We install and service water leak alarms in data halls and plant rooms, and now buy our sensing line from outside.
We want our own water leak sensing cable, in ready-made lengths of about 3 m that chain end to end.

1. Volume: 10,000 lengths a year.
2. It senses water anywhere along its length. 100 mm of wet cable must raise the alarm, and it must work again once dry.
3. It works with our installed panels. They give at most 9 V and about 75 µA, watch two loops that a terminator closes at the far end, and place a leak by the voltage drop up to the point where water bridges the loops. A broken loop shows as a fault.
4. One end is a plug and the other a socket, both M12 A-coded, four poles, to IEC 61076-2-101: M12 x 1 thread, 1.0 mm contacts on a 5.0 mm circle, 8.1 mm boss, 8.25 mm shroud bore.
5. Some panels and terminators have fixed threads, so either end must tighten without twisting the cable.
6. A technician swaps a length by hand, without tools or loose parts.
7. IP67 when mated, from 0 to 60 °C. Water in the cable must not reach the contacts.
8. It survives a 300 N pull along the cable.
9. It fits our floor clips, which take 5.7 to 6.3 mm. The ends pass 25 mm holes and weigh no more than 50 g each, so that they can hang under pipes.
10. Whatever holds live contacts is rated UL 94 V-0.
11. Cost aim: €14 for both ends, fitted, without the cable between them.

We assemble, solder, pot, weld plastics and test in house. Our regular suppliers do sheet metal, moulding in plastic and rubber, turning, milling, casting, cold heading, stamping, extrusion, cable making, plating and anodising.

The designer's answer:

## A cable that must be wet inside and dry at its ends

The panel needs two loops, so the cable carries four cores: two sensing wires that water can bridge, and two insulated return wires. An absorbent wrap, 5.2 mm across, draws a drip to the cores. An open mesh of 32 filaments, each 0.25 mm thick, protects it and lets water through. Eight of 0.45 mm come near it in section, but make the cable 7.0 mm where two cross, too thick for your clips. A cable line makes all this by the metre, so I buy it.

The same wrap carries water toward the contacts. An ordinary cable gland seals on a jacket, and here the water travels under any jacket I add. The ends must also hold 300 N without pressing the sensing wires together.

| Way to close the end | At the brief's limits | Verdict |
|---|---|---|
| Bought M12 connector with a clamping gland | With friction of 0.3, 300 N needs 1,000 N of squeeze on a soft cable; water still passes inside the wrap | Rejected |
| Plastic moulded straight over the end | Thick melt need not soak the wrap, so a wicking path can remain | Rejected |
| Metal barrel filled with thin epoxy | Resin soaks the wrap, surrounds each solder cup and grips mesh and cores | Chosen |

The price is that an end cannot be rewired. A damaged length is replaced whole.

## Where the 300 N goes

The resin soaks the last 6.8 mm of the wrap. Over the wrap's outside alone that is π × 5.2 × 6.8 = 111 mm², or 2.7 MPa; the splayed mesh and the cores add to it. The barrel's chamber is 11.6 mm and its throat 9 mm, so the plug cannot pull out backwards. It bears on a cone of 42 mm² projected area, at 7 MPa.

From there the pull runs through barrel, locking ring, terminal housing, carrier and coupling. The solder is not the anchor. The rear gland only steadies the cable against bending: its head stops on the barrel when the grommet is 0.5 mm shorter, so nobody can crush the cable with it.

The barrel takes 3.6 cm³ of metal. In brass that is 31 g and the socket end comes to about 62 g. In aluminium it is 10 g, which keeps the end under 50 g.

## 1.3 mm for a shroud and a screw

Both ends must tighten without turning the cable, so both threads turn on the insert. A plug with a fixed thread would be simpler, but could not enter a fixed socket without twisting the cable.

On the plug this costs space. Between the root of the screw's M12 thread (10.8 mm) and the shroud's bore (8.25 mm) there is 1.3 mm a side. Two walls of 0.8 mm do not fit. I give 0.64 mm to the zinc screw, 0.55 mm to the plastic shroud and 0.1 mm to play. That play rules out polyamide: swollen 2% in damp, the shroud would grow from 9.3 to 9.49 mm, and tolerances would jam it in the 9.5 mm bore. The male carrier is therefore of V-0 PBT, which swells about 0.2%, to 9.32 mm. The housing and female carrier are of PBT too, as it does not weld to polyamide.

The shroud is the weakest link: about 15 mm² of section, so 300 / 15 = 20 MPa. The screw pushes on a 50° cone behind the shroud's rim.

## Contacts first, then threads

When two lengths are home, their pins are about 4.3 mm into the sockets and the threads overlap by 4.8 mm, 3.6 mm of it at full depth. With fixed couplings the threads would meet first. The nut therefore slides 1.0 mm and the screw 0.6 mm. Pushed back, their threads meet 3.2 mm short of home, after the pins have entered.

The shroud is 9 mm deep and the boss 7.8 mm long, so the rim lands on an O-ring at the boss's root before the boss can touch bottom.

The couplings and locking ring must stay captive between the insert's flange and its front rim. The insert is therefore two mouldings, joined after the rings are on. An ultrasonic shear weld, 9 mm across and 2.5 mm long, gives 71 mm² and carries 4.2 MPa.

At 75 µA the current cannot be relied on to break through an oxide film, so the contacts are gold plated.

## Pieces, materials and processes

The €14 aim settles two things. The couplings, locking ring and gland screw are zinc castings with only their threads and fits cut, rather than turned whole. And the gland parts, barrel, locking ring and terminal housing are the same at both ends, which gives 20,000 a year from one set of tools.

| Piece | Material | Process, and what it asks |
|---|---|---|
| Barrel | Aluminium 6061-T6 | Turned, flats and notches milled, black anodised; thread relief, walls of 0.9 mm or more |
| Locking ring, gland screw | Zinc | Die-cast, threaded, black nickel; draft, and a relief beside the thread |
| Coupling nut, coupling screw | Zinc | Die-cast; parted between ribs and hexagon, thread and bore cut in one chucking |
| Terminal housing, female carrier | PBT-GF30 V0 | Moulded; draft and even walls |
| Thrust ring | PA6-GF30 V0 | Moulded; draft and even walls |
| Male carrier | PBT V0, unfilled | Moulded; the unfilled grade flows more easily into the 0.55 mm shroud |
| Pins | Brass C260 | Cold headed, barb rolled, gold plated; small bead, and a cup under three widths deep |
| Sockets | Phosphor bronze | Turned, drilled, slit, gold plated, fingers pinched in |
| Grommet | Nitrile rubber | Compression moulded; flash kept to an end chamfer |

Bought parts are the cable, heat-shrink sleeves, epoxy, 10 x 1 body O-rings and a 7.5 x 1.2 mating O-ring. The body ring sits in a 0.8 mm gap, a 20% squeeze.

## Order of assembly

1. Press four contacts through each housing's floor, down to their beads. A barb on each bites into the plastic and holds back liquid resin.
2. Lay the locking ring and the coupling on the housing, pass the carrier through both and weld it, with the horn on the housing's back.
3. Fit the O-rings.
4. Shrink the sleeves on the cable, then thread gland screw, thrust ring, grommet and barrel over each end.
5. Solder the cores in the open, pole to same pole. Draw the wrap and mesh forward and splay the mesh.
6. Slide the barrel up, with its notches on the housing's lugs, so that tightening the ring cannot twist the cores.
7. Stand the connector face down and dose the epoxy through the throat, beside the cable. After curing, screw the gland home.
8. Test continuity, dry insulation and a wet spot.

## Check against the brief

| Need | Verdict |
|---|---|
| 10,000 a year | The processes suit it; tool capacity to be agreed with suppliers, and bench time for 80,000 solder joints to be worked out |
| 100 mm wet raises the alarm, and it recovers | To be tested; I expect about 50 mm to be enough |
| Installed panels | Two loops provided, and a broken core opens one; the sensing wires' ohms per metre must be set to suit the panel, then leak location tested on one |
| M12 faces | Given sizes met, except that draft narrows the shroud's bore to 8.06 mm at its floor and leaves a straight 8.1 mm boss about 0.01 mm: that draft must be cut. Depths of shroud, boss and keyway to be checked against the standard's sheets before moulds are cut |
| Tightens without twisting | Nut: met, with 0.1 mm a side on its neck. Screw: not shown, as the damp shroud leaves it 9.5 − 9.32 = 0.18 mm on the diameter, heat to 60 °C takes about 0.03 mm, and neither part has a tolerance there yet; to be set, then tested damp and warm |
| Swap by hand, no loose parts | No loose parts: met, as the nut's 9.35 mm and the screw's 9.5 mm bores cannot pass their 10.7 mm rims. By hand: rests on the screw's play; to be tested with it |
| IP67, 0 to 60 °C, dry contacts | To be tested once the rim has its stop, over the rated −10 to 70 °C |
| 300 N pull | Missed at 60 °C, by the shroud's sum below. The mesh's slanted filaments, 1.6 mm² in all, see about 250 MPa, and their material must be chosen for it. To be tested, at the rated 314 N; even at room temperature the margin is thin |
| Clips, 5.7 to 6.3 mm | Nominally inside: 5.7 mm over single filaments, and 5.2 + 4 × 0.25 = 6.2 mm where two cross. The 0.1 mm left is little for a braid, so the cable's order must state the 6.3 mm limit, and it is to be tested on the first reel |
| 25 mm holes | Met: 20 mm at the widest |
| 50 g an end | Met: the heavier, socket end has 26 g zinc, 10 g aluminium and about 6 g of the rest, 42 g |
| V-0 | Housings and carriers are V-0 grades; the rating at 0.55 mm, and that of the epoxy round the solder cups, to be tested |
| €14 for both ends | Not costed; served by castings and common parts, but suppliers must quote before tools are ordered |

Weak spots still open:

- **Shroud.** Unfilled PBT yields at about 55 MPa. I allow 40% of that for a lasting load, 22 MPa, so the 15 mm² bear about 330 N, only 1.1 times the need, where I would like 1.5. At 60 °C PBT keeps about two thirds of its strength, and the same rule gives about 220 N, too little. The M12 face leaves no room for more wall, and a bore without draft would leave only about 13 mm² at its floor, so the shroud needs a stronger V-0 grade that still fills 0.55 mm, chosen before moulds are cut. First articles are to be pull-tested damp and warm.
- **Mating seal.** No hard stop limits the O-ring's squeeze; the hand's torque sets it. The rim needs a stop, which isn't in the model yet.
- **Barbs.** They must hold back the resin, so they are gauged after plating, and the first inserts are air-tested before potting.

design.py (build123d, millimetres) builds the pieces and their assembly, and ends with product, the parts list, where each made piece names the folder of its shop programs. Its other words: bodies: what moves as one, the first standing still; joins: how the copies of a body hold; joints: a tree, each at 0 in the pose drawn; cables: drawn only; order: each copy with the way it comes from, and how far; show: about six seconds of the product at work; yearly: how many are made in a year; spec: the ratings, loads, sizes and flows of such a product; tools: tool points with their payload; tolerances: datums, sizes and fits that matter, by piece.

FILE: design.py
"""Water leak sensing cable, 3 m, with a male and a female M12 connector."""
from math import atan2, cos, hypot, pi, radians, sin, tan

from build123d import *


# Each made piece stands on z = 0, and z points to its connector's mating face.
DRAFT = 0.6                                     # degrees
PLAY = 0.2                                      # behind the couplings, and ahead of the contacts
NUT_FLOAT, SCREW_FLOAT = 0.8, 0.4               # the couplings' travel forward: the pins grip before the threads meet

# Mating faces: M12 A-coded, IEC 61076-2-101; the shroud is deeper than the boss is long, so its rim stops on the O-ring
M12, M12_PITCH = 12, 1
POLES, POLE_CIRCLE, PIN_D, PIN_R = 4, 5, 1, 0.4
SHROUD_BORE, SHROUD_DEPTH, PIN_SET_BACK = 8.25, 9, 1.5
BOSS_D, BOSS_L = 8.1, 7.8
KEY_ANGLE, KEY_W, KEY_R = 45, 1.2, 3.3          # between poles 1 and 2
KEYWAY_L = 7.3                                  # takes a key that is flush with its rim

# Barrel
BARREL_D, BARREL_REAR_D, BARREL_L = 18, 17, 29.5
FLATS_AF, FLAT_Z, FLAT_L = 17, 19, 8
RING_THREAD, RING_PITCH, SPIGOT_L = 16, 0.75, 4
RELIEF_W, RELIEF_D = 1.3, 14.9
PG9, PG9_PITCH, PG9_CORE, PG9_DEPTH = 15.2, 1.41, 13.9, 8.5 # Pg9, DIN 40430
SEAT_T, THROAT_D, CHAMBER_D = 1, 9, 11.6                    # the grommet's seat passes a dosing needle beside the cable; wiring room
RAMP_D, RAMP_L = 12.8, 1.8                                  # lead-in for the body O-ring
NOTCH_W, NOTCH_L = 3, 1                                     # for the housing's two lugs

# Gland: the head seats on the barrel, and the grommet then just fills its room
GLAND_AF, GLAND_D, GLAND_HEAD, GLAND_BORE = 16, 17.2, 4.6, 8
GLAND_SHANK, GLAND_HOLLOW, GLAND_WEB = 7.2, 11, 2
GLAND_RELIEF_W, GLAND_RELIEF_D = 2, 13.6
THRUST_D, THRUST_T, THRUST_SPIGOT = 13.6, 1.5, 1.5
GROMMET_D, GROMMET_BORE, GROMMET_L = 13.2, 6, 5             # free sizes
GROMMET_CHAMFER, GROMMET_SQUEEZE = 0.4, 0.5

# Grips
GRIP_D, GRIP_AF = 20, 18
RING_L, KNURLS, KNURL_DEPTH = 6, 96, 0.22
NUT_RIBS, NUT_RIB_DEPTH, NUT_RIBS_L, NUT_HEX_L, NUT_HEX_D = 42, 0.45, 7.3, 2.7, 19.8
NUT_MOUTH_D, NUT_MOUTH_L = 12.3, 0.5
SCREW_RIBS, SCREW_RIB_DEPTH, SCREW_RIBS_L, SCREW_HEX_L = 54, 0.35, 3.5, 2.5
SCREW_NOSE_L, SCREW_TIP_D, SCREW_TIP_L, SCREW_FILLET = 8.05, 10.85, 1.15, 0.4
RING_LIP, NUT_LIP, NUT_CORE, NUT_THREAD_L = 1, 1, 11, 7
SCREW_BORE, SCREW_MOUTH = 9.5, 10.45                        # a wall of 0.7 inside the thread's minor diameter, and a land at the tip
SCREW_HOLLOW, SCREW_WEB = 15, 2.2
RING_BORE, LIP_BORE = 9.8, 9.35

# Inserts
NECK_D, WELD_L, FLANGE_D, FLANGE_T = 9, 3.5, 14.9, 1.3
SHEAR, SHEAR_L, TRAP_W, TRAP_L = 0.25, 2.5, 0.5, 1          # the weld's interference a side, its length, and the groove for its melt
WELD_BAND = 0.05                                            # plus or minus, on the weld's two diameters
HOUSING_D, HOUSING_FLOOR, CORD = 10, 2, 1                   # carries the body O-ring
PILOT_D, PILOT_L = 11.45, 2.7                               # centres the housing and backs that ring
COLLAR_D, COLLAR_T = 10.7, 1.2
GATE_ROOM, GATE_FLAT = 1.6, 5.1
FACE_SEAL, FACE_CORD = 7.5, 1.2                             # stretched onto the boss
RIM_D, RIM_L = 10.7, 1.2
RIM_SEAT = 50                                               # degrees: the cone behind the rim, on which the screw's tip centres and pushes
SHROUD_D = 9.3                                              # a wall of 0.55; PBT swells 0.2% in damp, and keeps its play in the screw's bore
CROSS_W, CROSS_L, CROSS_DEPTH, ENTRY_D, ENTRY_L = 0.8, 6.6, 0.8, 1.2, 0.8

# Contacts
SHANK_D, TAIL_L, BEAD_D, BEAD_L = 1.7, 4.7, 2, 0.8          # the tail is pressed through the housing's floor, down to the bead
PRESS, HOLE_BAND, SLIP = 0.01, 0.065, 0.1                   # the plain tail only centres; its hole may be larger by the band at most
BARB_D, BARB_Z, BARB_L = 1.8, 3.5, 0.2                      # bites all round into the floor, and keeps the resin from the mating side
GROOVE_D, GROOVE_L = 1.6, 0.4                               # behind the barb, for the plastic that it pushes aside
CUP_D, CUP_L = 0.8, 2.3                                     # solder cup for 0.25 mm2
CAVITY_D, EMPTY_D = 1.9, 1.4                                # round a shank; the empty centre
SOCKET_BORE, SOCKET_DEPTH, SOCKET_LEAD = 1.05, 7.3, 0.15
SLIT_W, SLIT_L, SOCKET_MOUTH = 0.4, 7, 0.8                  # the pin springs each finger back 0.1, with 1.5 N

# Cable
WRAP_D, MESH_D, MESH_ENDS, MESH_LAY = 5.2, 0.25, 32, 20     # 6.2 where two filaments cross, for clips of up to 6.3
CORE_D, CORE_CIRCLE, CABLE_END = 1.1, 3.6, 20.5             # where the wrap is cut
SPLAY_D, SPLAY_L = 10, 4                                    # the mesh's ends, spread out in the resin
CORE_TWISTS = 24                                            # a long lay
SLEEVE_D, SLEEVE_WAIST, SLEEVE_WAVES = 6.4, 0.3, 3          # behind the barrel it sinks in between the mesh's crossings
LEADS, LEAD_RISE = ((19, 28), (16.5, 0)), 40    # each sleeve's length behind its barrel and its bend, which is aside and up

# Places along a connector, from the barrel's rear face
SEAT_Z = GLAND_SHANK + THRUST_T + GROMMET_L - GROMMET_SQUEEZE
THROAT_Z = SEAT_Z + SEAT_T
CHAMBER_Z = THROAT_Z + (CHAMBER_D - THROAT_D) / 2
PLUG_Z = SEAT_Z + SEAT_T / 2                    # the resin's level, and the sleeve's end
FLANGE_Z = BARREL_L + SPIGOT_L
SEAL_Z = FLANGE_Z - PILOT_L - CORD / 2
RING_Z = FLANGE_Z + FLANGE_T + RING_LIP - RING_L
COUPLING_Z = RING_Z + RING_L + PLAY
CARRIER_Z = FLANGE_Z + FLANGE_T - WELD_L
HOUSING_Z = CARRIER_Z - HOUSING_FLOOR
TAIL_Z = CARRIER_Z - TAIL_L
COLLAR_Z = COUPLING_Z + NUT_LIP + NUT_FLOAT
BOSS_END = COLLAR_Z + COLLAR_T + BOSS_L
NUT_L = NUT_RIBS_L + NUT_HEX_L
SCREW_GRIP_L = SCREW_HEX_L + SCREW_RIBS_L
SCREW_L = SCREW_GRIP_L + SCREW_NOSE_L
RIM_OVERHANG = (RIM_D - SCREW_MOUTH) / 2 * tan(radians(RIM_SEAT))       # the rim's cone runs on past the screw's mouth
SHROUD_END = COUPLING_Z + SCREW_L + SCREW_FLOAT + RIM_OVERHANG + RIM_L
GLAND_L = GLAND_HEAD + GLAND_SHANK
PIN_L = SHROUD_END - PIN_SET_BACK - TAIL_Z
PIN_SHANK_L = SHROUD_END - SHROUD_DEPTH - ENTRY_L - PLAY - TAIL_Z
SOCKET_L = BOSS_END - ENTRY_L - PLAY - TAIL_Z
WELD_BORE = NECK_D - 2 * SHEAR
TAIL_HOLE = SHANK_D - PRESS
CABLE_D = WRAP_D + 2 * MESH_D

# Parts of the contacts' outlines, as (diameter, z)
CUP = [(0, CUP_L), (CUP_D, CUP_L), (CUP_D, 0), (SHANK_D - 0.2, 0), (SHANK_D, 0.2)]
BARB = [(SHANK_D, BARB_Z - BARB_L), (BARB_D, BARB_Z), (GROOVE_D, BARB_Z + GROOVE_L / 4),
        (GROOVE_D, BARB_Z + 3 * GROOVE_L / 4), (SHANK_D, BARB_Z + GROOVE_L)]
BEAD = [(SHANK_D, TAIL_L), (BEAD_D, TAIL_L), (BEAD_D, TAIL_L + BEAD_L), (SHANK_D, TAIL_L + BEAD_L)]
PIN_STEP = [(SHANK_D, PIN_SHANK_L - (SHANK_D - PIN_D)), (PIN_D, PIN_SHANK_L)]

FEMALE, MALE, TILT = (-30.5, -114, -43), (51.5, -102, -127), 2.5
INSERT_ROLL, GLAND_ROLL, COUPLING_ROLL = (104, 142), (20, 13), (32, 8)
COIL_CENTRE, COIL_START, COIL_STEP = (0, 65), 240, -30
COIL = [
    (135, 8.5), (103, 4.5), (96.5, 3.5), (98.5, 9), (104, 11), (109, 9.5), (102, 5.5), (92, 4.5), (89.5, 3.5), (95, 3), (92, 3), (84.5, 3.5),
    (80.5, 3.5), (80.5, 3), (85, 3.5), (96, 3), (111.5, 4), (107.5, 3.5), (95.5, 3.5), (85.5, 5.5), (80, 3.5), (80, 3), (77.5, 3.5), (73.5, 4.5),
    (72.5, 6), (76, 8), (83, 11.5), (96, 18), (105.5, 22), (106, 22.5), (93.5, 20.5), (85.5, 19.5), (87.5, 18.5), (90, 17.5), (90.5, 16), (80.5, 15.5),
    (71, 13), (69.5, 10), (76.5, 10), (90.5, 14.5), (99.5, 18.5), (105, 15.5), (106, 12.5), (98, 12.5), (95, 13), (91.5, 10), (90.5, 9.5), (84, 10),
    (79.5, 11.5), (82, 12.5), (90, 13.5), (102.5, 14), (116, 9), (120.5, 5.5), (111, 3.5), (101.5, 3), (100.5, 3.5), (111.5, 3.5), (150, 7)]

UP = (Align.CENTER, Align.CENTER, Align.MIN)
female, male = ends = [Pos(x, y, GRIP_D / 2 - RING_Z * sin(radians(TILT))) * Rot(Z=heading) * Rot(Y=90 - TILT)
                       for x, y, heading in (FEMALE, MALE)]


def turn(*corners, mode=Mode.ADD):
    """Revolves an outline of (diameter, z) about z."""
    with BuildSketch(Plane.XZ) as outline:
        Polygon(*[(d / 2, z) for d, z in corners], align=None)
    revolve(outline.sketch, Axis.Z, mode=mode)


def slim(d, length):
    """A diameter after that length of draft; a negative length widens it."""
    return d - 2 * tan(radians(DRAFT)) * length


def seat(mouth, d):
    """The depth of the rim's cone between two diameters."""
    return (mouth - d) / 2 * tan(radians(RIM_SEAT))


def flats(across, z, length):
    """Trims to a hexagon, drafted from the parting line at z."""
    with BuildSketch(Plane.XY.offset(z)) as hexagon:
        RegularPolygon(across / 2, 6, major_radius=False)
    extrude(hexagon.sketch, length, taper=DRAFT, mode=Mode.INTERSECT)


def flute(depth, z, length):
    """One vee groove of a grip, drafted from the parting line at z."""
    root, lean = GRIP_D / 2 - depth, tan(radians(1.5 * DRAFT)) * abs(length)
    vees = [Wire.make_polygon([(r, 0, h), (r + 0.8, -0.9, h), (r + 0.8, 0.9, h)]) for r, h in ((root, z), (root - lean, z + length))]
    return Solid.make_loft(vees, ruled=True)


def poles(z=0):
    return [Rot(Z=360 * k / POLES) * Pos(POLE_CIRCLE / 2, 0, z) for k in range(POLES)]


def make_barrel():
    with BuildPart() as barrel:
        with BuildSketch(Plane.XZ):             # the shell swells toward the locking ring
            with BuildLine():
                TangentArc((BARREL_D / 2, BARREL_L), (BARREL_REAR_D / 2, 0), tangent=(0, -1))
                Polyline((BARREL_REAR_D / 2, 0), (0, 0), (0, BARREL_L), (BARREL_D / 2, BARREL_L))
            make_face()
        revolve(axis=Axis.Z)
        turn((0, BARREL_L), (RELIEF_D, BARREL_L), (RELIEF_D, BARREL_L + RELIEF_W), (RING_THREAD, BARREL_L + RELIEF_W),
             (RING_THREAD, FLANGE_Z - 0.5), (RELIEF_D, FLANGE_Z), (0, FLANGE_Z))
        turn((0, 0), (PG9, 0), (PG9, PG9_DEPTH), (PG9_CORE, PG9_DEPTH), (PG9_CORE, SEAT_Z), (THROAT_D, SEAT_Z), (THROAT_D, THROAT_Z),
             (CHAMBER_D, CHAMBER_Z), (CHAMBER_D, FLANGE_Z - RAMP_L), (RAMP_D, FLANGE_Z), (0, FLANGE_Z), mode=Mode.SUBTRACT)
        with Locations(*[(0, side * (FLATS_AF / 2 + 1), FLAT_Z) for side in (1, -1)]):      # spanner flats
            Box(BARREL_D, 2, FLAT_L, align=UP, mode=Mode.SUBTRACT)
        with Locations((0, 0, FLANGE_Z - NOTCH_L)):
            Box(NOTCH_W, BARREL_D, NOTCH_L, align=UP, mode=Mode.SUBTRACT)
    return barrel.part


def make_gland_screw():
    rear = slim(GLAND_D, GLAND_HEAD)
    with BuildPart() as screw:
        turn((0, 0), (rear - 0.6, 0), (rear, 0.3), (GLAND_D, GLAND_HEAD), (0, GLAND_HEAD))
        flats(GLAND_AF, GLAND_HEAD, -GLAND_HEAD)
        turn((0, GLAND_HEAD), (GLAND_RELIEF_D, GLAND_HEAD), (GLAND_RELIEF_D, GLAND_HEAD + GLAND_RELIEF_W), (PG9, GLAND_HEAD + GLAND_RELIEF_W),
             (PG9, GLAND_L - 0.8), (GLAND_RELIEF_D, GLAND_L), (0, GLAND_L))
        turn((0, 0), (GLAND_BORE + 0.8, 0), (GLAND_BORE, 0.4), (GLAND_BORE + 0.1, GLAND_WEB), (GLAND_HOLLOW - 1.6, GLAND_WEB),
             (GLAND_HOLLOW - 0.6, GLAND_WEB + 0.5), (GLAND_HOLLOW, GLAND_L), (0, GLAND_L), mode=Mode.SUBTRACT)
    return screw.part


def make_thrust_ring():
    top = THRUST_SPIGOT + THRUST_T
    with BuildPart() as ring:
        turn((GLAND_BORE, 0), (GLAND_HOLLOW - 0.6, 0), (GLAND_HOLLOW - 0.4, THRUST_SPIGOT), (THRUST_D, THRUST_SPIGOT),
             (THRUST_D - 0.1, top), (GLAND_BORE - 0.1, top))
    return ring.part


def make_grommet():
    with BuildPart() as grommet:
        Cylinder(GROMMET_D / 2, GROMMET_L, align=UP)
        Cylinder(GROMMET_BORE / 2, GROMMET_L, align=UP, mode=Mode.SUBTRACT)
        chamfer(grommet.edges().filter_by(GeomType.CIRCLE), GROMMET_CHAMFER)
    return grommet.part


def make_locking_ring():
    floor = RING_L - RING_LIP
    with BuildPart() as ring:
        turn((0, 0), (GRIP_D, 0), (slim(GRIP_D, RING_L), RING_L - 0.4), (GRIP_D - 1, RING_L), (0, RING_L))
        with PolarLocations(0, KNURLS):
            add(flute(KNURL_DEPTH, 0, RING_L), mode=Mode.SUBTRACT)
        turn((0, 0), (RING_THREAD + 0.4, 0), (RING_THREAD, 0.2), (RING_THREAD, floor - RELIEF_W), (RING_THREAD + 0.2, floor - RELIEF_W),
             (RING_THREAD + 0.2, floor), (RING_BORE, floor), (RING_BORE, RING_L), (0, RING_L), mode=Mode.SUBTRACT)
    return ring.part


def make_coupling_nut():
    with BuildPart() as nut:
        turn((0, NUT_RIBS_L), (NUT_HEX_D, NUT_RIBS_L), (slim(NUT_HEX_D, NUT_HEX_L), NUT_L - 0.8), (GRIP_AF - 0.3, NUT_L), (0, NUT_L))
        flats(GRIP_AF, NUT_RIBS_L, NUT_HEX_L)
        turn((0, 0), (GRIP_D - 1.4, 0), (slim(GRIP_D, NUT_RIBS_L), 0.5), (GRIP_D, NUT_RIBS_L), (0, NUT_RIBS_L))
        with PolarLocations(0, NUT_RIBS):
            add(flute(NUT_RIB_DEPTH, NUT_RIBS_L, -NUT_RIBS_L), mode=Mode.SUBTRACT)
        turn((0, 0), (LIP_BORE, 0), (LIP_BORE, NUT_LIP), (NUT_CORE, NUT_LIP), (NUT_CORE, NUT_L - NUT_THREAD_L),
             (M12, NUT_L - NUT_THREAD_L), (M12, NUT_L - NUT_MOUTH_L - (NUT_MOUTH_D - M12) / 2), (NUT_MOUTH_D, NUT_L - NUT_MOUTH_L),
             (NUT_MOUTH_D, NUT_L), (0, NUT_L), mode=Mode.SUBTRACT)
    return nut.part


def make_coupling_screw():
    """Its tip pushes the shroud's rim. The thread runs out, with no relief to notch the nose."""
    root, web, side = SCREW_GRIP_L, SCREW_GRIP_L - SCREW_WEB, SCREW_RIBS // 6
    with BuildPart() as screw:
        turn((0, 0), (slim(GRIP_D, SCREW_HEX_L), 0), (GRIP_D, SCREW_HEX_L), (0, SCREW_HEX_L))
        flats(GRIP_AF, SCREW_HEX_L, -SCREW_HEX_L)
        turn((0, SCREW_HEX_L), (GRIP_D, SCREW_HEX_L), (slim(GRIP_D, SCREW_RIBS_L), root - 0.6), (GRIP_D - 1.2, root), (0, root))
        with Locations(*[Rot(Z=360 * (k + 0.5) / SCREW_RIBS) for k in range(SCREW_RIBS) if 0 < k % side < side - 1]):   # plain at the corners
            add(flute(SCREW_RIB_DEPTH, SCREW_HEX_L, SCREW_RIBS_L), mode=Mode.SUBTRACT)
        turn((0, root), (M12, root), (M12, SCREW_L - SCREW_TIP_L), (SCREW_TIP_D, SCREW_L), (0, SCREW_L))
        fillet([edge for edge in screw.edges().filter_by(GeomType.CIRCLE).filter_by_position(Axis.Z, root - 0.01, root + 0.01)
                if edge.radius < M12 / 2 + 0.01], SCREW_FILLET)
        turn((0, 0), (SCREW_HOLLOW, 0), (SCREW_HOLLOW - 0.3, web - 0.6), (SCREW_HOLLOW - 1.5, web), (SCREW_BORE, web),
             (SCREW_BORE, SCREW_L - seat(SCREW_MOUTH, SCREW_BORE)), (SCREW_MOUTH, SCREW_L), (0, SCREW_L), mode=Mode.SUBTRACT)
    return screw.part


def make_housing():
    flange, socket = FLANGE_Z - HOUSING_Z, HOUSING_FLOOR
    pilot, top = flange - PILOT_L, flange + FLANGE_T
    with BuildPart() as housing:
        turn((0, 0), (HOUSING_D - 0.6, 0), (HOUSING_D, 0.3), (HOUSING_D, pilot), (PILOT_D, pilot), (PILOT_D, flange - 0.8),
             (RAMP_D - 0.4, flange), (FLANGE_D, flange), (FLANGE_D - 0.1, top), (0, top))
        with BuildSketch(Plane.XY.offset(flange)):      # lugs, which key the insert to the barrel
            Rectangle(NOTCH_W - PLAY, FLANGE_D - 0.4)
        extrude(amount=SLIP - NOTCH_L)
        turn((0, top), (NECK_D + 0.6, top), (NECK_D + 0.15, top - 0.2), (NECK_D + 0.1, socket + SHEAR_L + 0.2),
             (slim(WELD_BORE, -SHEAR_L), socket + SHEAR_L), (slim(WELD_BORE, TRAP_L), socket - TRAP_L), (WELD_BORE - 2 * TRAP_W, socket - TRAP_L),
             (WELD_BORE - 2 * TRAP_W - 0.1, socket), (0, socket), mode=Mode.SUBTRACT)
        with Locations(*poles(socket)):
            Hole(TAIL_HOLE / 2)
        with Locations((0, 0, socket)):         # room for the carrier's gate mark
            Cylinder(GATE_ROOM / 2, GATE_ROOM, mode=Mode.SUBTRACT)
    return housing.part


def cavity(depth, d=CAVITY_D):
    """The drafted hole for a contact's bead and shank, from a carrier's rear face."""
    Cone(slim(d, -depth) / 2, d / 2, depth, align=UP, mode=Mode.SUBTRACT)


def make_male_carrier():
    end = SHROUD_END - CARRIER_Z
    floor, rim = end - SHROUD_DEPTH, end - RIM_L
    with BuildPart() as carrier:
        turn((0, 0), (NECK_D, 0), (NECK_D, SHEAR_L), (SHROUD_D, rim - seat(RIM_D, SHROUD_D)),
             (RIM_D, rim), (RIM_D, end - 0.3), (RIM_D - 0.5, end), (SHROUD_BORE, end), (slim(SHROUD_BORE, SHROUD_DEPTH), floor), (0, floor))
        with BuildSketch(Plane.XY.offset(floor).rotated((0, 0, KEY_ANGLE))):    # key
            with Locations((KEY_R + 0.55, 0)):
                Rectangle(1.1, KEY_W)
        extrude(amount=SHROUD_DEPTH - PLAY, taper=DRAFT)
        with Locations(*poles()):
            cavity(floor - ENTRY_L)
            Cylinder((PIN_D + SLIP) / 2, floor, align=UP, mode=Mode.SUBTRACT)
    return carrier.part

def make_female_carrier():
    collar, end = COLLAR_Z - CARRIER_Z, BOSS_END - CARRIER_Z
    root = collar + COLLAR_T
    face = Plane.XY.offset(end).rotated((0, 0, KEY_ANGLE))
    with BuildPart() as carrier:
        turn((0, 0), (NECK_D, 0), (slim(NECK_D, -collar), collar), (COLLAR_D, collar), (COLLAR_D, root), (BOSS_D, root),
             (slim(BOSS_D, BOSS_L), end - 0.2), (BOSS_D - 0.55, end), (0, end))
        split(bisect_by=Plane.YZ.offset(GATE_FLAT), keep=Keep.BOTTOM)       # keeps the gate mark off the nut
        with BuildSketch(face):                 # keyway, which ends short of the O-ring's seat
            with Locations((KEY_R + 0.7, 0)):
                Rectangle(1.8, KEY_W + 0.4)
        extrude(amount=-KEYWAY_L, taper=DRAFT, mode=Mode.SUBTRACT)
        with BuildSketch(face):                 # cross groove, for creepage between the poles
            SlotOverall(CROSS_L, CROSS_W)
            SlotOverall(CROSS_L, CROSS_W, rotation=90)
        extrude(amount=-CROSS_DEPTH, mode=Mode.SUBTRACT)
        with Locations(*poles()):
            cavity(end - ENTRY_L)
        cavity(end - ENTRY_L - CROSS_DEPTH, EMPTY_D)
        with Locations(Pos(Z=end), *poles(end)):
            CounterSinkHole(ENTRY_D / 2, ENTRY_D / 2 + 0.35, ENTRY_L + CROSS_DEPTH, 90)
    return carrier.part

def make_pin():
    with BuildPart() as pin:
        turn(*CUP, *BARB, *BEAD, *PIN_STEP, (PIN_D, PIN_L), (0, PIN_L))
        fillet(pin.edges().sort_by(Axis.Z)[-1], PIN_R)
    return pin.part


def make_socket(mouth=SOCKET_MOUTH):
    """Bored wider than the pin; the two fingers are set inward, and grip with the smooth bore at their mouth."""
    root, floor, closed = SOCKET_L - SLIT_L, SOCKET_L - SOCKET_DEPTH, (SOCKET_BORE - mouth) / 2
    with BuildPart() as socket:
        with BuildSketch(Plane.XY.offset(root)):
            Circle(SHANK_D / 2)
            Circle(SOCKET_BORE / 2, mode=Mode.SUBTRACT)
            split(bisect_by=Plane.YZ.offset(SLIT_W / 2))
        extrude(amount=hypot(closed, SLIT_L), dir=(-closed, 0, SLIT_L))
        with Locations((-closed, 0, SOCKET_L - 2 * SOCKET_LEAD)):
            Cone(SOCKET_BORE / 2 - SOCKET_LEAD, SOCKET_BORE / 2 + 2 * SOCKET_LEAD, 3 * SOCKET_LEAD, align=UP, mode=Mode.SUBTRACT)
        mirror(about=Plane.YZ)
        turn(*CUP, *BARB, *BEAD, (SHANK_D, root), (SOCKET_BORE, root), (SOCKET_BORE, floor), (0, floor))
    return socket.part


def make_o_ring(bore, cord):
    with BuildPart() as ring:
        Torus((bore + cord) / 2, cord / 2)
    return ring.part


def make_plug():
    """Poured into the closed barrel, face down. It soaks the wrap, keys into the mesh, buries each cup on its own, and can't pass the throat."""
    # The mesh's strands lie in it, and aren't cut out
    with BuildPart() as plug:
        turn((WRAP_D, PLUG_Z), (THROAT_D, PLUG_Z), (THROAT_D, THROAT_Z), (CHAMBER_D, CHAMBER_Z), (CHAMBER_D, HOUSING_Z + 0.3),
             (HOUSING_D, HOUSING_Z + 0.3), (HOUSING_D - 0.6, HOUSING_Z), (0, HOUSING_Z), (0, CABLE_END), (WRAP_D, CABLE_END))
        with Locations(*poles(TAIL_Z)):
            Cylinder(SHANK_D / 2, HOUSING_Z - TAIL_Z, align=UP, mode=Mode.SUBTRACT)
        with BuildSketch(Plane.XY.offset(CABLE_END)) as core:
            with Locations((CORE_CIRCLE / 2, 0)):
                Circle(CORE_D / 2)
        with PolarLocations(0, POLES):
            add(Solid.extrude(core.face().moved(Pos(Z=CABLE_END)), ((POLE_CIRCLE - CORE_CIRCLE) / 2, 0, TAIL_Z - CABLE_END)), mode=Mode.SUBTRACT)
    return plug.part


def lead_out(length, bend):
    """The cable's way from the barrel's rear face to the end of the sleeve."""
    with BuildLine(Plane.YZ.rotated((0, 0, LEAD_RISE))) as way:
        if bend:
            JernArc((0, 0), (0, -1), length / radians(bend), bend)
        else:
            Line((0, 0), (0, -length))
    return way.edge()


def make_sleeve(length, bend):
    """As shrunk over the mesh."""
    way, steps = lead_out(length, bend), 4 * SLEEVE_WAVES
    with BuildPart() as sleeve:
        for d, mode in ((SLEEVE_D, Mode.ADD), (CABLE_D, Mode.SUBTRACT)):
            for k in range(steps + 1):
                with BuildSketch(Plane(way @ (k / steps), Vector(0, 1, 0).cross(way % (k / steps)), way % (k / steps))):
                    Circle((d - SLEEVE_WAIST * sin(pi * k / 4) ** 2) / 2)
            loft(mode=mode)
        turn((CABLE_D, 0), (SLEEVE_D, 0), (SLEEVE_D, PLUG_Z), (CABLE_D, PLUG_Z))
    return sleeve.part


def rolled(rolls, z=0):
    return [end * Pos(Z=z) * Rot(Z=roll) for end, roll in zip(ends, rolls)]


inserts = rolled(INSERT_ROLL)
terminals = [insert * pole for insert in inserts for pole in poles(TAIL_Z)]
axes = [Plane(end).z_dir for end in ends]

if __name__ == "__main__":
    barrel, gland_screw, thrust_ring, grommet = make_barrel(), make_gland_screw(), make_thrust_ring(), make_grommet()
    locking_ring, housing, pin, socket = make_locking_ring(), make_housing(), make_pin(), make_socket()
    body_seal, plug = make_o_ring(HOUSING_D, CORD), make_plug()
    assembly = Compound(children=[
        female * make_sleeve(*LEADS[0]),  # Female sleeve-1
        male * make_sleeve(*LEADS[1]),  # Male sleeve-1
        *[insert * plug for insert in inserts],  # Resin plug
        *[place * gland_screw for place in rolled(GLAND_ROLL, -GLAND_HEAD)],  # Gland screw
        *[end * Pos(Z=GLAND_SHANK - THRUST_SPIGOT) * thrust_ring for end in ends],  # Thrust ring
        *[end * Pos(Z=SEAT_Z - GROMMET_L) * grommet for end in ends],  # Grommet
        *[insert * barrel for insert in inserts],  # Barrel
        *[insert * Pos(Z=RING_Z) * locking_ring for insert in inserts],  # Locking ring
        *[insert * Pos(Z=HOUSING_Z) * housing for insert in inserts],  # Terminal housing
        *[end * Pos(Z=SEAL_Z) * body_seal for end in ends],  # Body O-ring
        inserts[0] * Pos(Z=CARRIER_Z) * make_female_carrier(),  # Female carrier-1
        rolled(COUPLING_ROLL, COUPLING_Z)[0] * make_coupling_nut(),  # Coupling nut-1
        female * Pos(Z=COLLAR_Z + COLLAR_T + FACE_CORD / 2) * make_o_ring(FACE_SEAL, FACE_CORD),  # Mating O-ring-1
        inserts[1] * Pos(Z=CARRIER_Z) * make_male_carrier(),  # Male carrier-1
        rolled(COUPLING_ROLL, COUPLING_Z)[1] * make_coupling_screw(),  # Coupling screw-1
        *[place * socket for place in terminals[:POLES]],  # Socket
        *[place * pin for place in terminals[POLES:]],  # Pin
    ])


def thread(is_male, d, pitch, start, end):
    return {"male": is_male, "d": d, "pitch": pitch, "from": [0, 0, start], "to": [0, 0, end]}


def contacts(kind):
    return [f"{kind}-{k + 1}" for k in range(POLES)]


def fitting(n, carrier, coupling, contact, sleeve, seals):
    """Builds the insert of end n, wires it in the open, closes the barrel over the wires, pots it and shuts the gland."""
    # The cable comes with the sleeve; mesh and wrap are pushed back while the cores are soldered, and then drawn forward
    # The gland's pieces and the barrel wait on the cable from before the soldering, and are then slid up it
    front, back = axes[n - 1], -axes[n - 1]
    return [{"put": [f"Terminal housing-{n}"], "from": [0, 0, 1], "travel": 20},
            {"put": contacts(contact), "from": front, "travel": 30},
            *[{"put": [copy], "from": front, "travel": 30} for copy in (f"Locking ring-{n}", coupling, carrier, *seals)],
            {"put": [f"Body O-ring-{n}"], "from": back, "travel": 15},
            *[{"put": [copy], "from": back, "travel": 55} for copy in (sleeve, f"Barrel-{n}")],
            {"put": [f"Resin plug-{n}"], "in_place": "poured"},
            *[{"put": [copy], "from": back, "travel": 35} for copy in (f"Grommet-{n}", f"Thrust ring-{n}", f"Gland screw-{n}")]]


def via(at, direction):
    return ["frame", [round(v, 2) for v in at], [round(v, 2) for v in direction.normalized()]]


def sensing_cable():
    """Bought by the metre: an absorbent wrap, the mesh braided over it, and four cores inside, soldered into the cups pin for pin."""
    # The cores lie round a central former, which isn't drawn
    leads = [[*[(end * Pos(Z=z)).position for z in (CABLE_END, SEAT_Z, GLAND_SHANK)], *(end * lead_out(*lead)).positions([0, 0.4, 0.8, 1])]
             for end, lead in zip(ends, LEADS)]
    turns = [Pos(COIL_CENTRE) * Rot(Z=COIL_START + k * COIL_STEP) * Pos(r, 0, z) for k, (r, z) in enumerate(COIL)]
    coil = Spline(*leads[0], *[p.position for p in turns], *leads[1][::-1], tangents=(-axes[0], axes[1]), tangent_scalars=(1, 1))
    length = coil.length
    lays = round(length / MESH_LAY)             # three frames to each lay of the mesh
    frames = [Plane(coil @ u, Vector(0, 0, 1).cross(coil % u), coil % u) for u in (k / (3 * lays) for k in range(3 * lays + 1))]

    def strand(circle, start, twist, every):
        """A helix on that circle round the cable, which turns by twist from end to end."""
        for k in range(0, len(frames), every):
            f, a = frames[k], start + twist * k / (3 * lays)
            out = (f.x_dir * cos(a) + f.y_dir * sin(a)) * circle / 2
            yield via(f.origin + out, f.z_dir * length + f.z_dir.cross(out) * twist)

    def splayed(f, a, way):
        return via(f.from_local_coords((SPLAY_D / 2 * cos(a), SPLAY_D / 2 * sin(a), way * SPLAY_L)), f.z_dir)

    def angle(place, f):
        return atan2(Plane(place).x_dir.dot(f.y_dir), Plane(place).x_dir.dot(f.x_dir))

    yield {"d": WRAP_D, "finish": "#f0f0ee fabric", "through": [*strand(0, 0, 0, 3)]}
    for n in range(MESH_ENDS):
        start = 2 * pi * n / MESH_ENDS
        yield {"d": MESH_D, "finish": "#e4e4dc plastic", "through": [
            splayed(frames[0], start, -1), *strand(WRAP_D + MESH_D, start, (-1) ** n * 2 * pi * lays, 1), splayed(frames[-1], start, 1)]}
    for n in range(POLES):                      # black: copper-nickel sensing wires, red: return wires; the faces are numbered in mirror image
        first, last = terminals[n], terminals[POLES + (1 - n) % POLES]
        start = angle(first, frames[0])
        twist = 2 * pi * CORE_TWISTS + (angle(last, frames[-1]) - start) % (2 * pi)
        yield {"d": CORE_D, "finish": "red plastic" if n % 2 else "black plastic", "through": [
            via(first.position, -axes[0]), *strand(CORE_CIRCLE, start, twist, 3), via(last.position, axes[1])]}


LOOP_VOLTS, LOOP_AMPS = 9, 75e-6                # what the alarm panel gives
CONTACT_AMPS, PULL = 4, 314                     # an M12 contact's rating (the sensing wires take only the loop's current); rated pull in N
HOLE_SIZES = [{"at": pole.position, "d": TAIL_HOLE, "size": [0, HOLE_BAND]} for pole in poles(HOUSING_FLOOR / 2)]
BLACK_ZINC = {"material": "zinc", "finish": "#262628 black nickel"}
INSULATOR = {"material": "PBT-GF30 V0", "finish": "#1e1e1e plastic"}      # hardly swells in damp; dried before it is moulded
SLEEVE = {"finish": "#2c2c2c rubber", "material": "TPE", "flexible": True}      # cross-linked polyolefin; it neither seals nor anchors

product = {
    "name": "Water leak sensing cable with M12 connectors",
    "yearly": 10000,
    "pieces": {
        "Female sleeve": {"bought": "heat-shrink tube 8/4 x 33, thin wall", **SLEEVE},
        "Male sleeve": {"bought": "heat-shrink tube 8/4 x 30, thin wall", **SLEEVE},
        "Resin plug": {"bought": "epoxy potting resin, 1.5 ml", "material": "resin", "finish": "#c89b3c plastic"},
        "Gland screw": {"folder": "gland_screw", **BLACK_ZINC, "threads": [thread(True, PG9, PG9_PITCH, GLAND_HEAD + GLAND_RELIEF_W, GLAND_L)]},
        "Thrust ring": {"folder": "thrust_ring", **INSULATOR, "material": "PA6-GF30 V0"},
        "Grommet": {"folder": "grommet", "material": "rubber NBR", "finish": "black rubber"},
        "Barrel": {"folder": "barrel", "material": "aluminium 6061-T6", "finish": "#322e2e anodised aluminium",
                   "threads": [thread(False, PG9, PG9_PITCH, 0, PG9_DEPTH), thread(True, RING_THREAD, RING_PITCH, BARREL_L + RELIEF_W, FLANGE_Z)]},
        "Locking ring": {"folder": "locking_ring", **BLACK_ZINC, "threads": [thread(False, RING_THREAD, RING_PITCH, 0, RING_L - RING_LIP - RELIEF_W)]},
        "Terminal housing": {"folder": "housing", **INSULATOR},
        "Body O-ring": {"bought": f"ORING {HOUSING_D}x{CORD}"},
        "Female carrier": {"folder": "female_carrier", **INSULATOR},
        "Coupling nut": {"folder": "coupling_nut", **BLACK_ZINC},
        "Mating O-ring": {"bought": f"ORING {FACE_SEAL}x{FACE_CORD}"},
        "Male carrier": {"folder": "male_carrier", **INSULATOR, "material": "PBT V0"},      # unfilled, to fill the thin shroud
        "Coupling screw": {"folder": "coupling_screw", **BLACK_ZINC},
        "Socket": {"folder": "socket", "material": "phosphor bronze", "finish": "gold"},
        "Pin": {"folder": "pin", "material": "brass C260", "finish": "gold"}},
    "bodies": {"frame": ["Barrel-1", "Barrel-2"], "nut": ["Coupling nut-1"], "screw": ["Coupling screw-1"]},
    # The welds are ultrasonic shear joints, with the horn on the housing's back, 2 mm from the seam; drawn before they melt
    "joins": [["Female carrier-1", "Terminal housing-1", "weld"], ["Male carrier-1", "Terminal housing-2", "weld"],
              *[[copy, f"Terminal housing-{n}", "press"] for n, kind in enumerate(("Socket", "Pin"), 1) for copy in contacts(kind)],
              *[[f"Resin plug-{n}", f"{piece}-{n}", "glue"] for n in (1, 2) for piece in ("Barrel", "Terminal housing")],
              ["Grommet-1", "Female sleeve-1", "clamp"], ["Grommet-2", "Male sleeve-1", "clamp"],
              ["Mating O-ring-1", "Female carrier-1", "press"]],      # stretched on, and drawn at its free size
    # Unmated, the couplings only turn; mated, they screw four turns into another length's
    "joints": [{"name": f"coupling {body}", "type": "hinge", "on": "frame", "moves": body, "at": (end * Pos(Z=COUPLING_Z)).position, "axis": axis}
               for body, end, axis in zip(("nut", "screw"), ends, axes)],
    "cables": [*sensing_cable()],
    "tolerances": {piece: {"features": [{"at": [d / 2, 0, z], "size": [-WELD_BAND, WELD_BAND]}, *holes]}
                   for piece, d, z, holes in (("Female carrier", NECK_D, 0.5, []), ("Male carrier", NECK_D, 0.5, []),
                                              ("Terminal housing", WELD_BORE, HOUSING_FLOOR + 0.5, HOLE_SIZES))},
    "order": [*fitting(1, "Female carrier-1", "Coupling nut-1", "Socket", "Female sleeve-1", ["Mating O-ring-1"]),
              *fitting(2, "Male carrier-1", "Coupling screw-1", "Pin", "Male sleeve-1", [])],
    "show": [{"move": {"coupling nut": 360}, "seconds": 3}, {"move": {"coupling screw": 360}, "seconds": 3}],
    "spec": {"volts": LOOP_VOLTS, "watts": LOOP_VOLTS * LOOP_AMPS, "ip": 67, "celsius": [-10, 70],     # IP67 holds for mated connectors only
             "mates": [["Coupling screw-1", "M12x1"], ["Coupling nut-1", "M12x1"]],
             "swap": {"pull": -axes[0], "grip": "Barrel-1", "release": "coupling nut", "tools": False, "undo": ["Coupling nut-1", "Coupling screw-1"]},
             "amps": {"Pin-1": CONTACT_AMPS, "Socket-1": CONTACT_AMPS},
             "loads": [{"on": copy, "newtons": PULL, "way": axis} for copy, axis in zip(("Coupling nut-1", "Coupling screw-1"), axes)]
             + [{"on": f"Resin plug-{n}", "newtons": PULL, "way": -axis} for n, axis in enumerate(axes, 1)]},
}
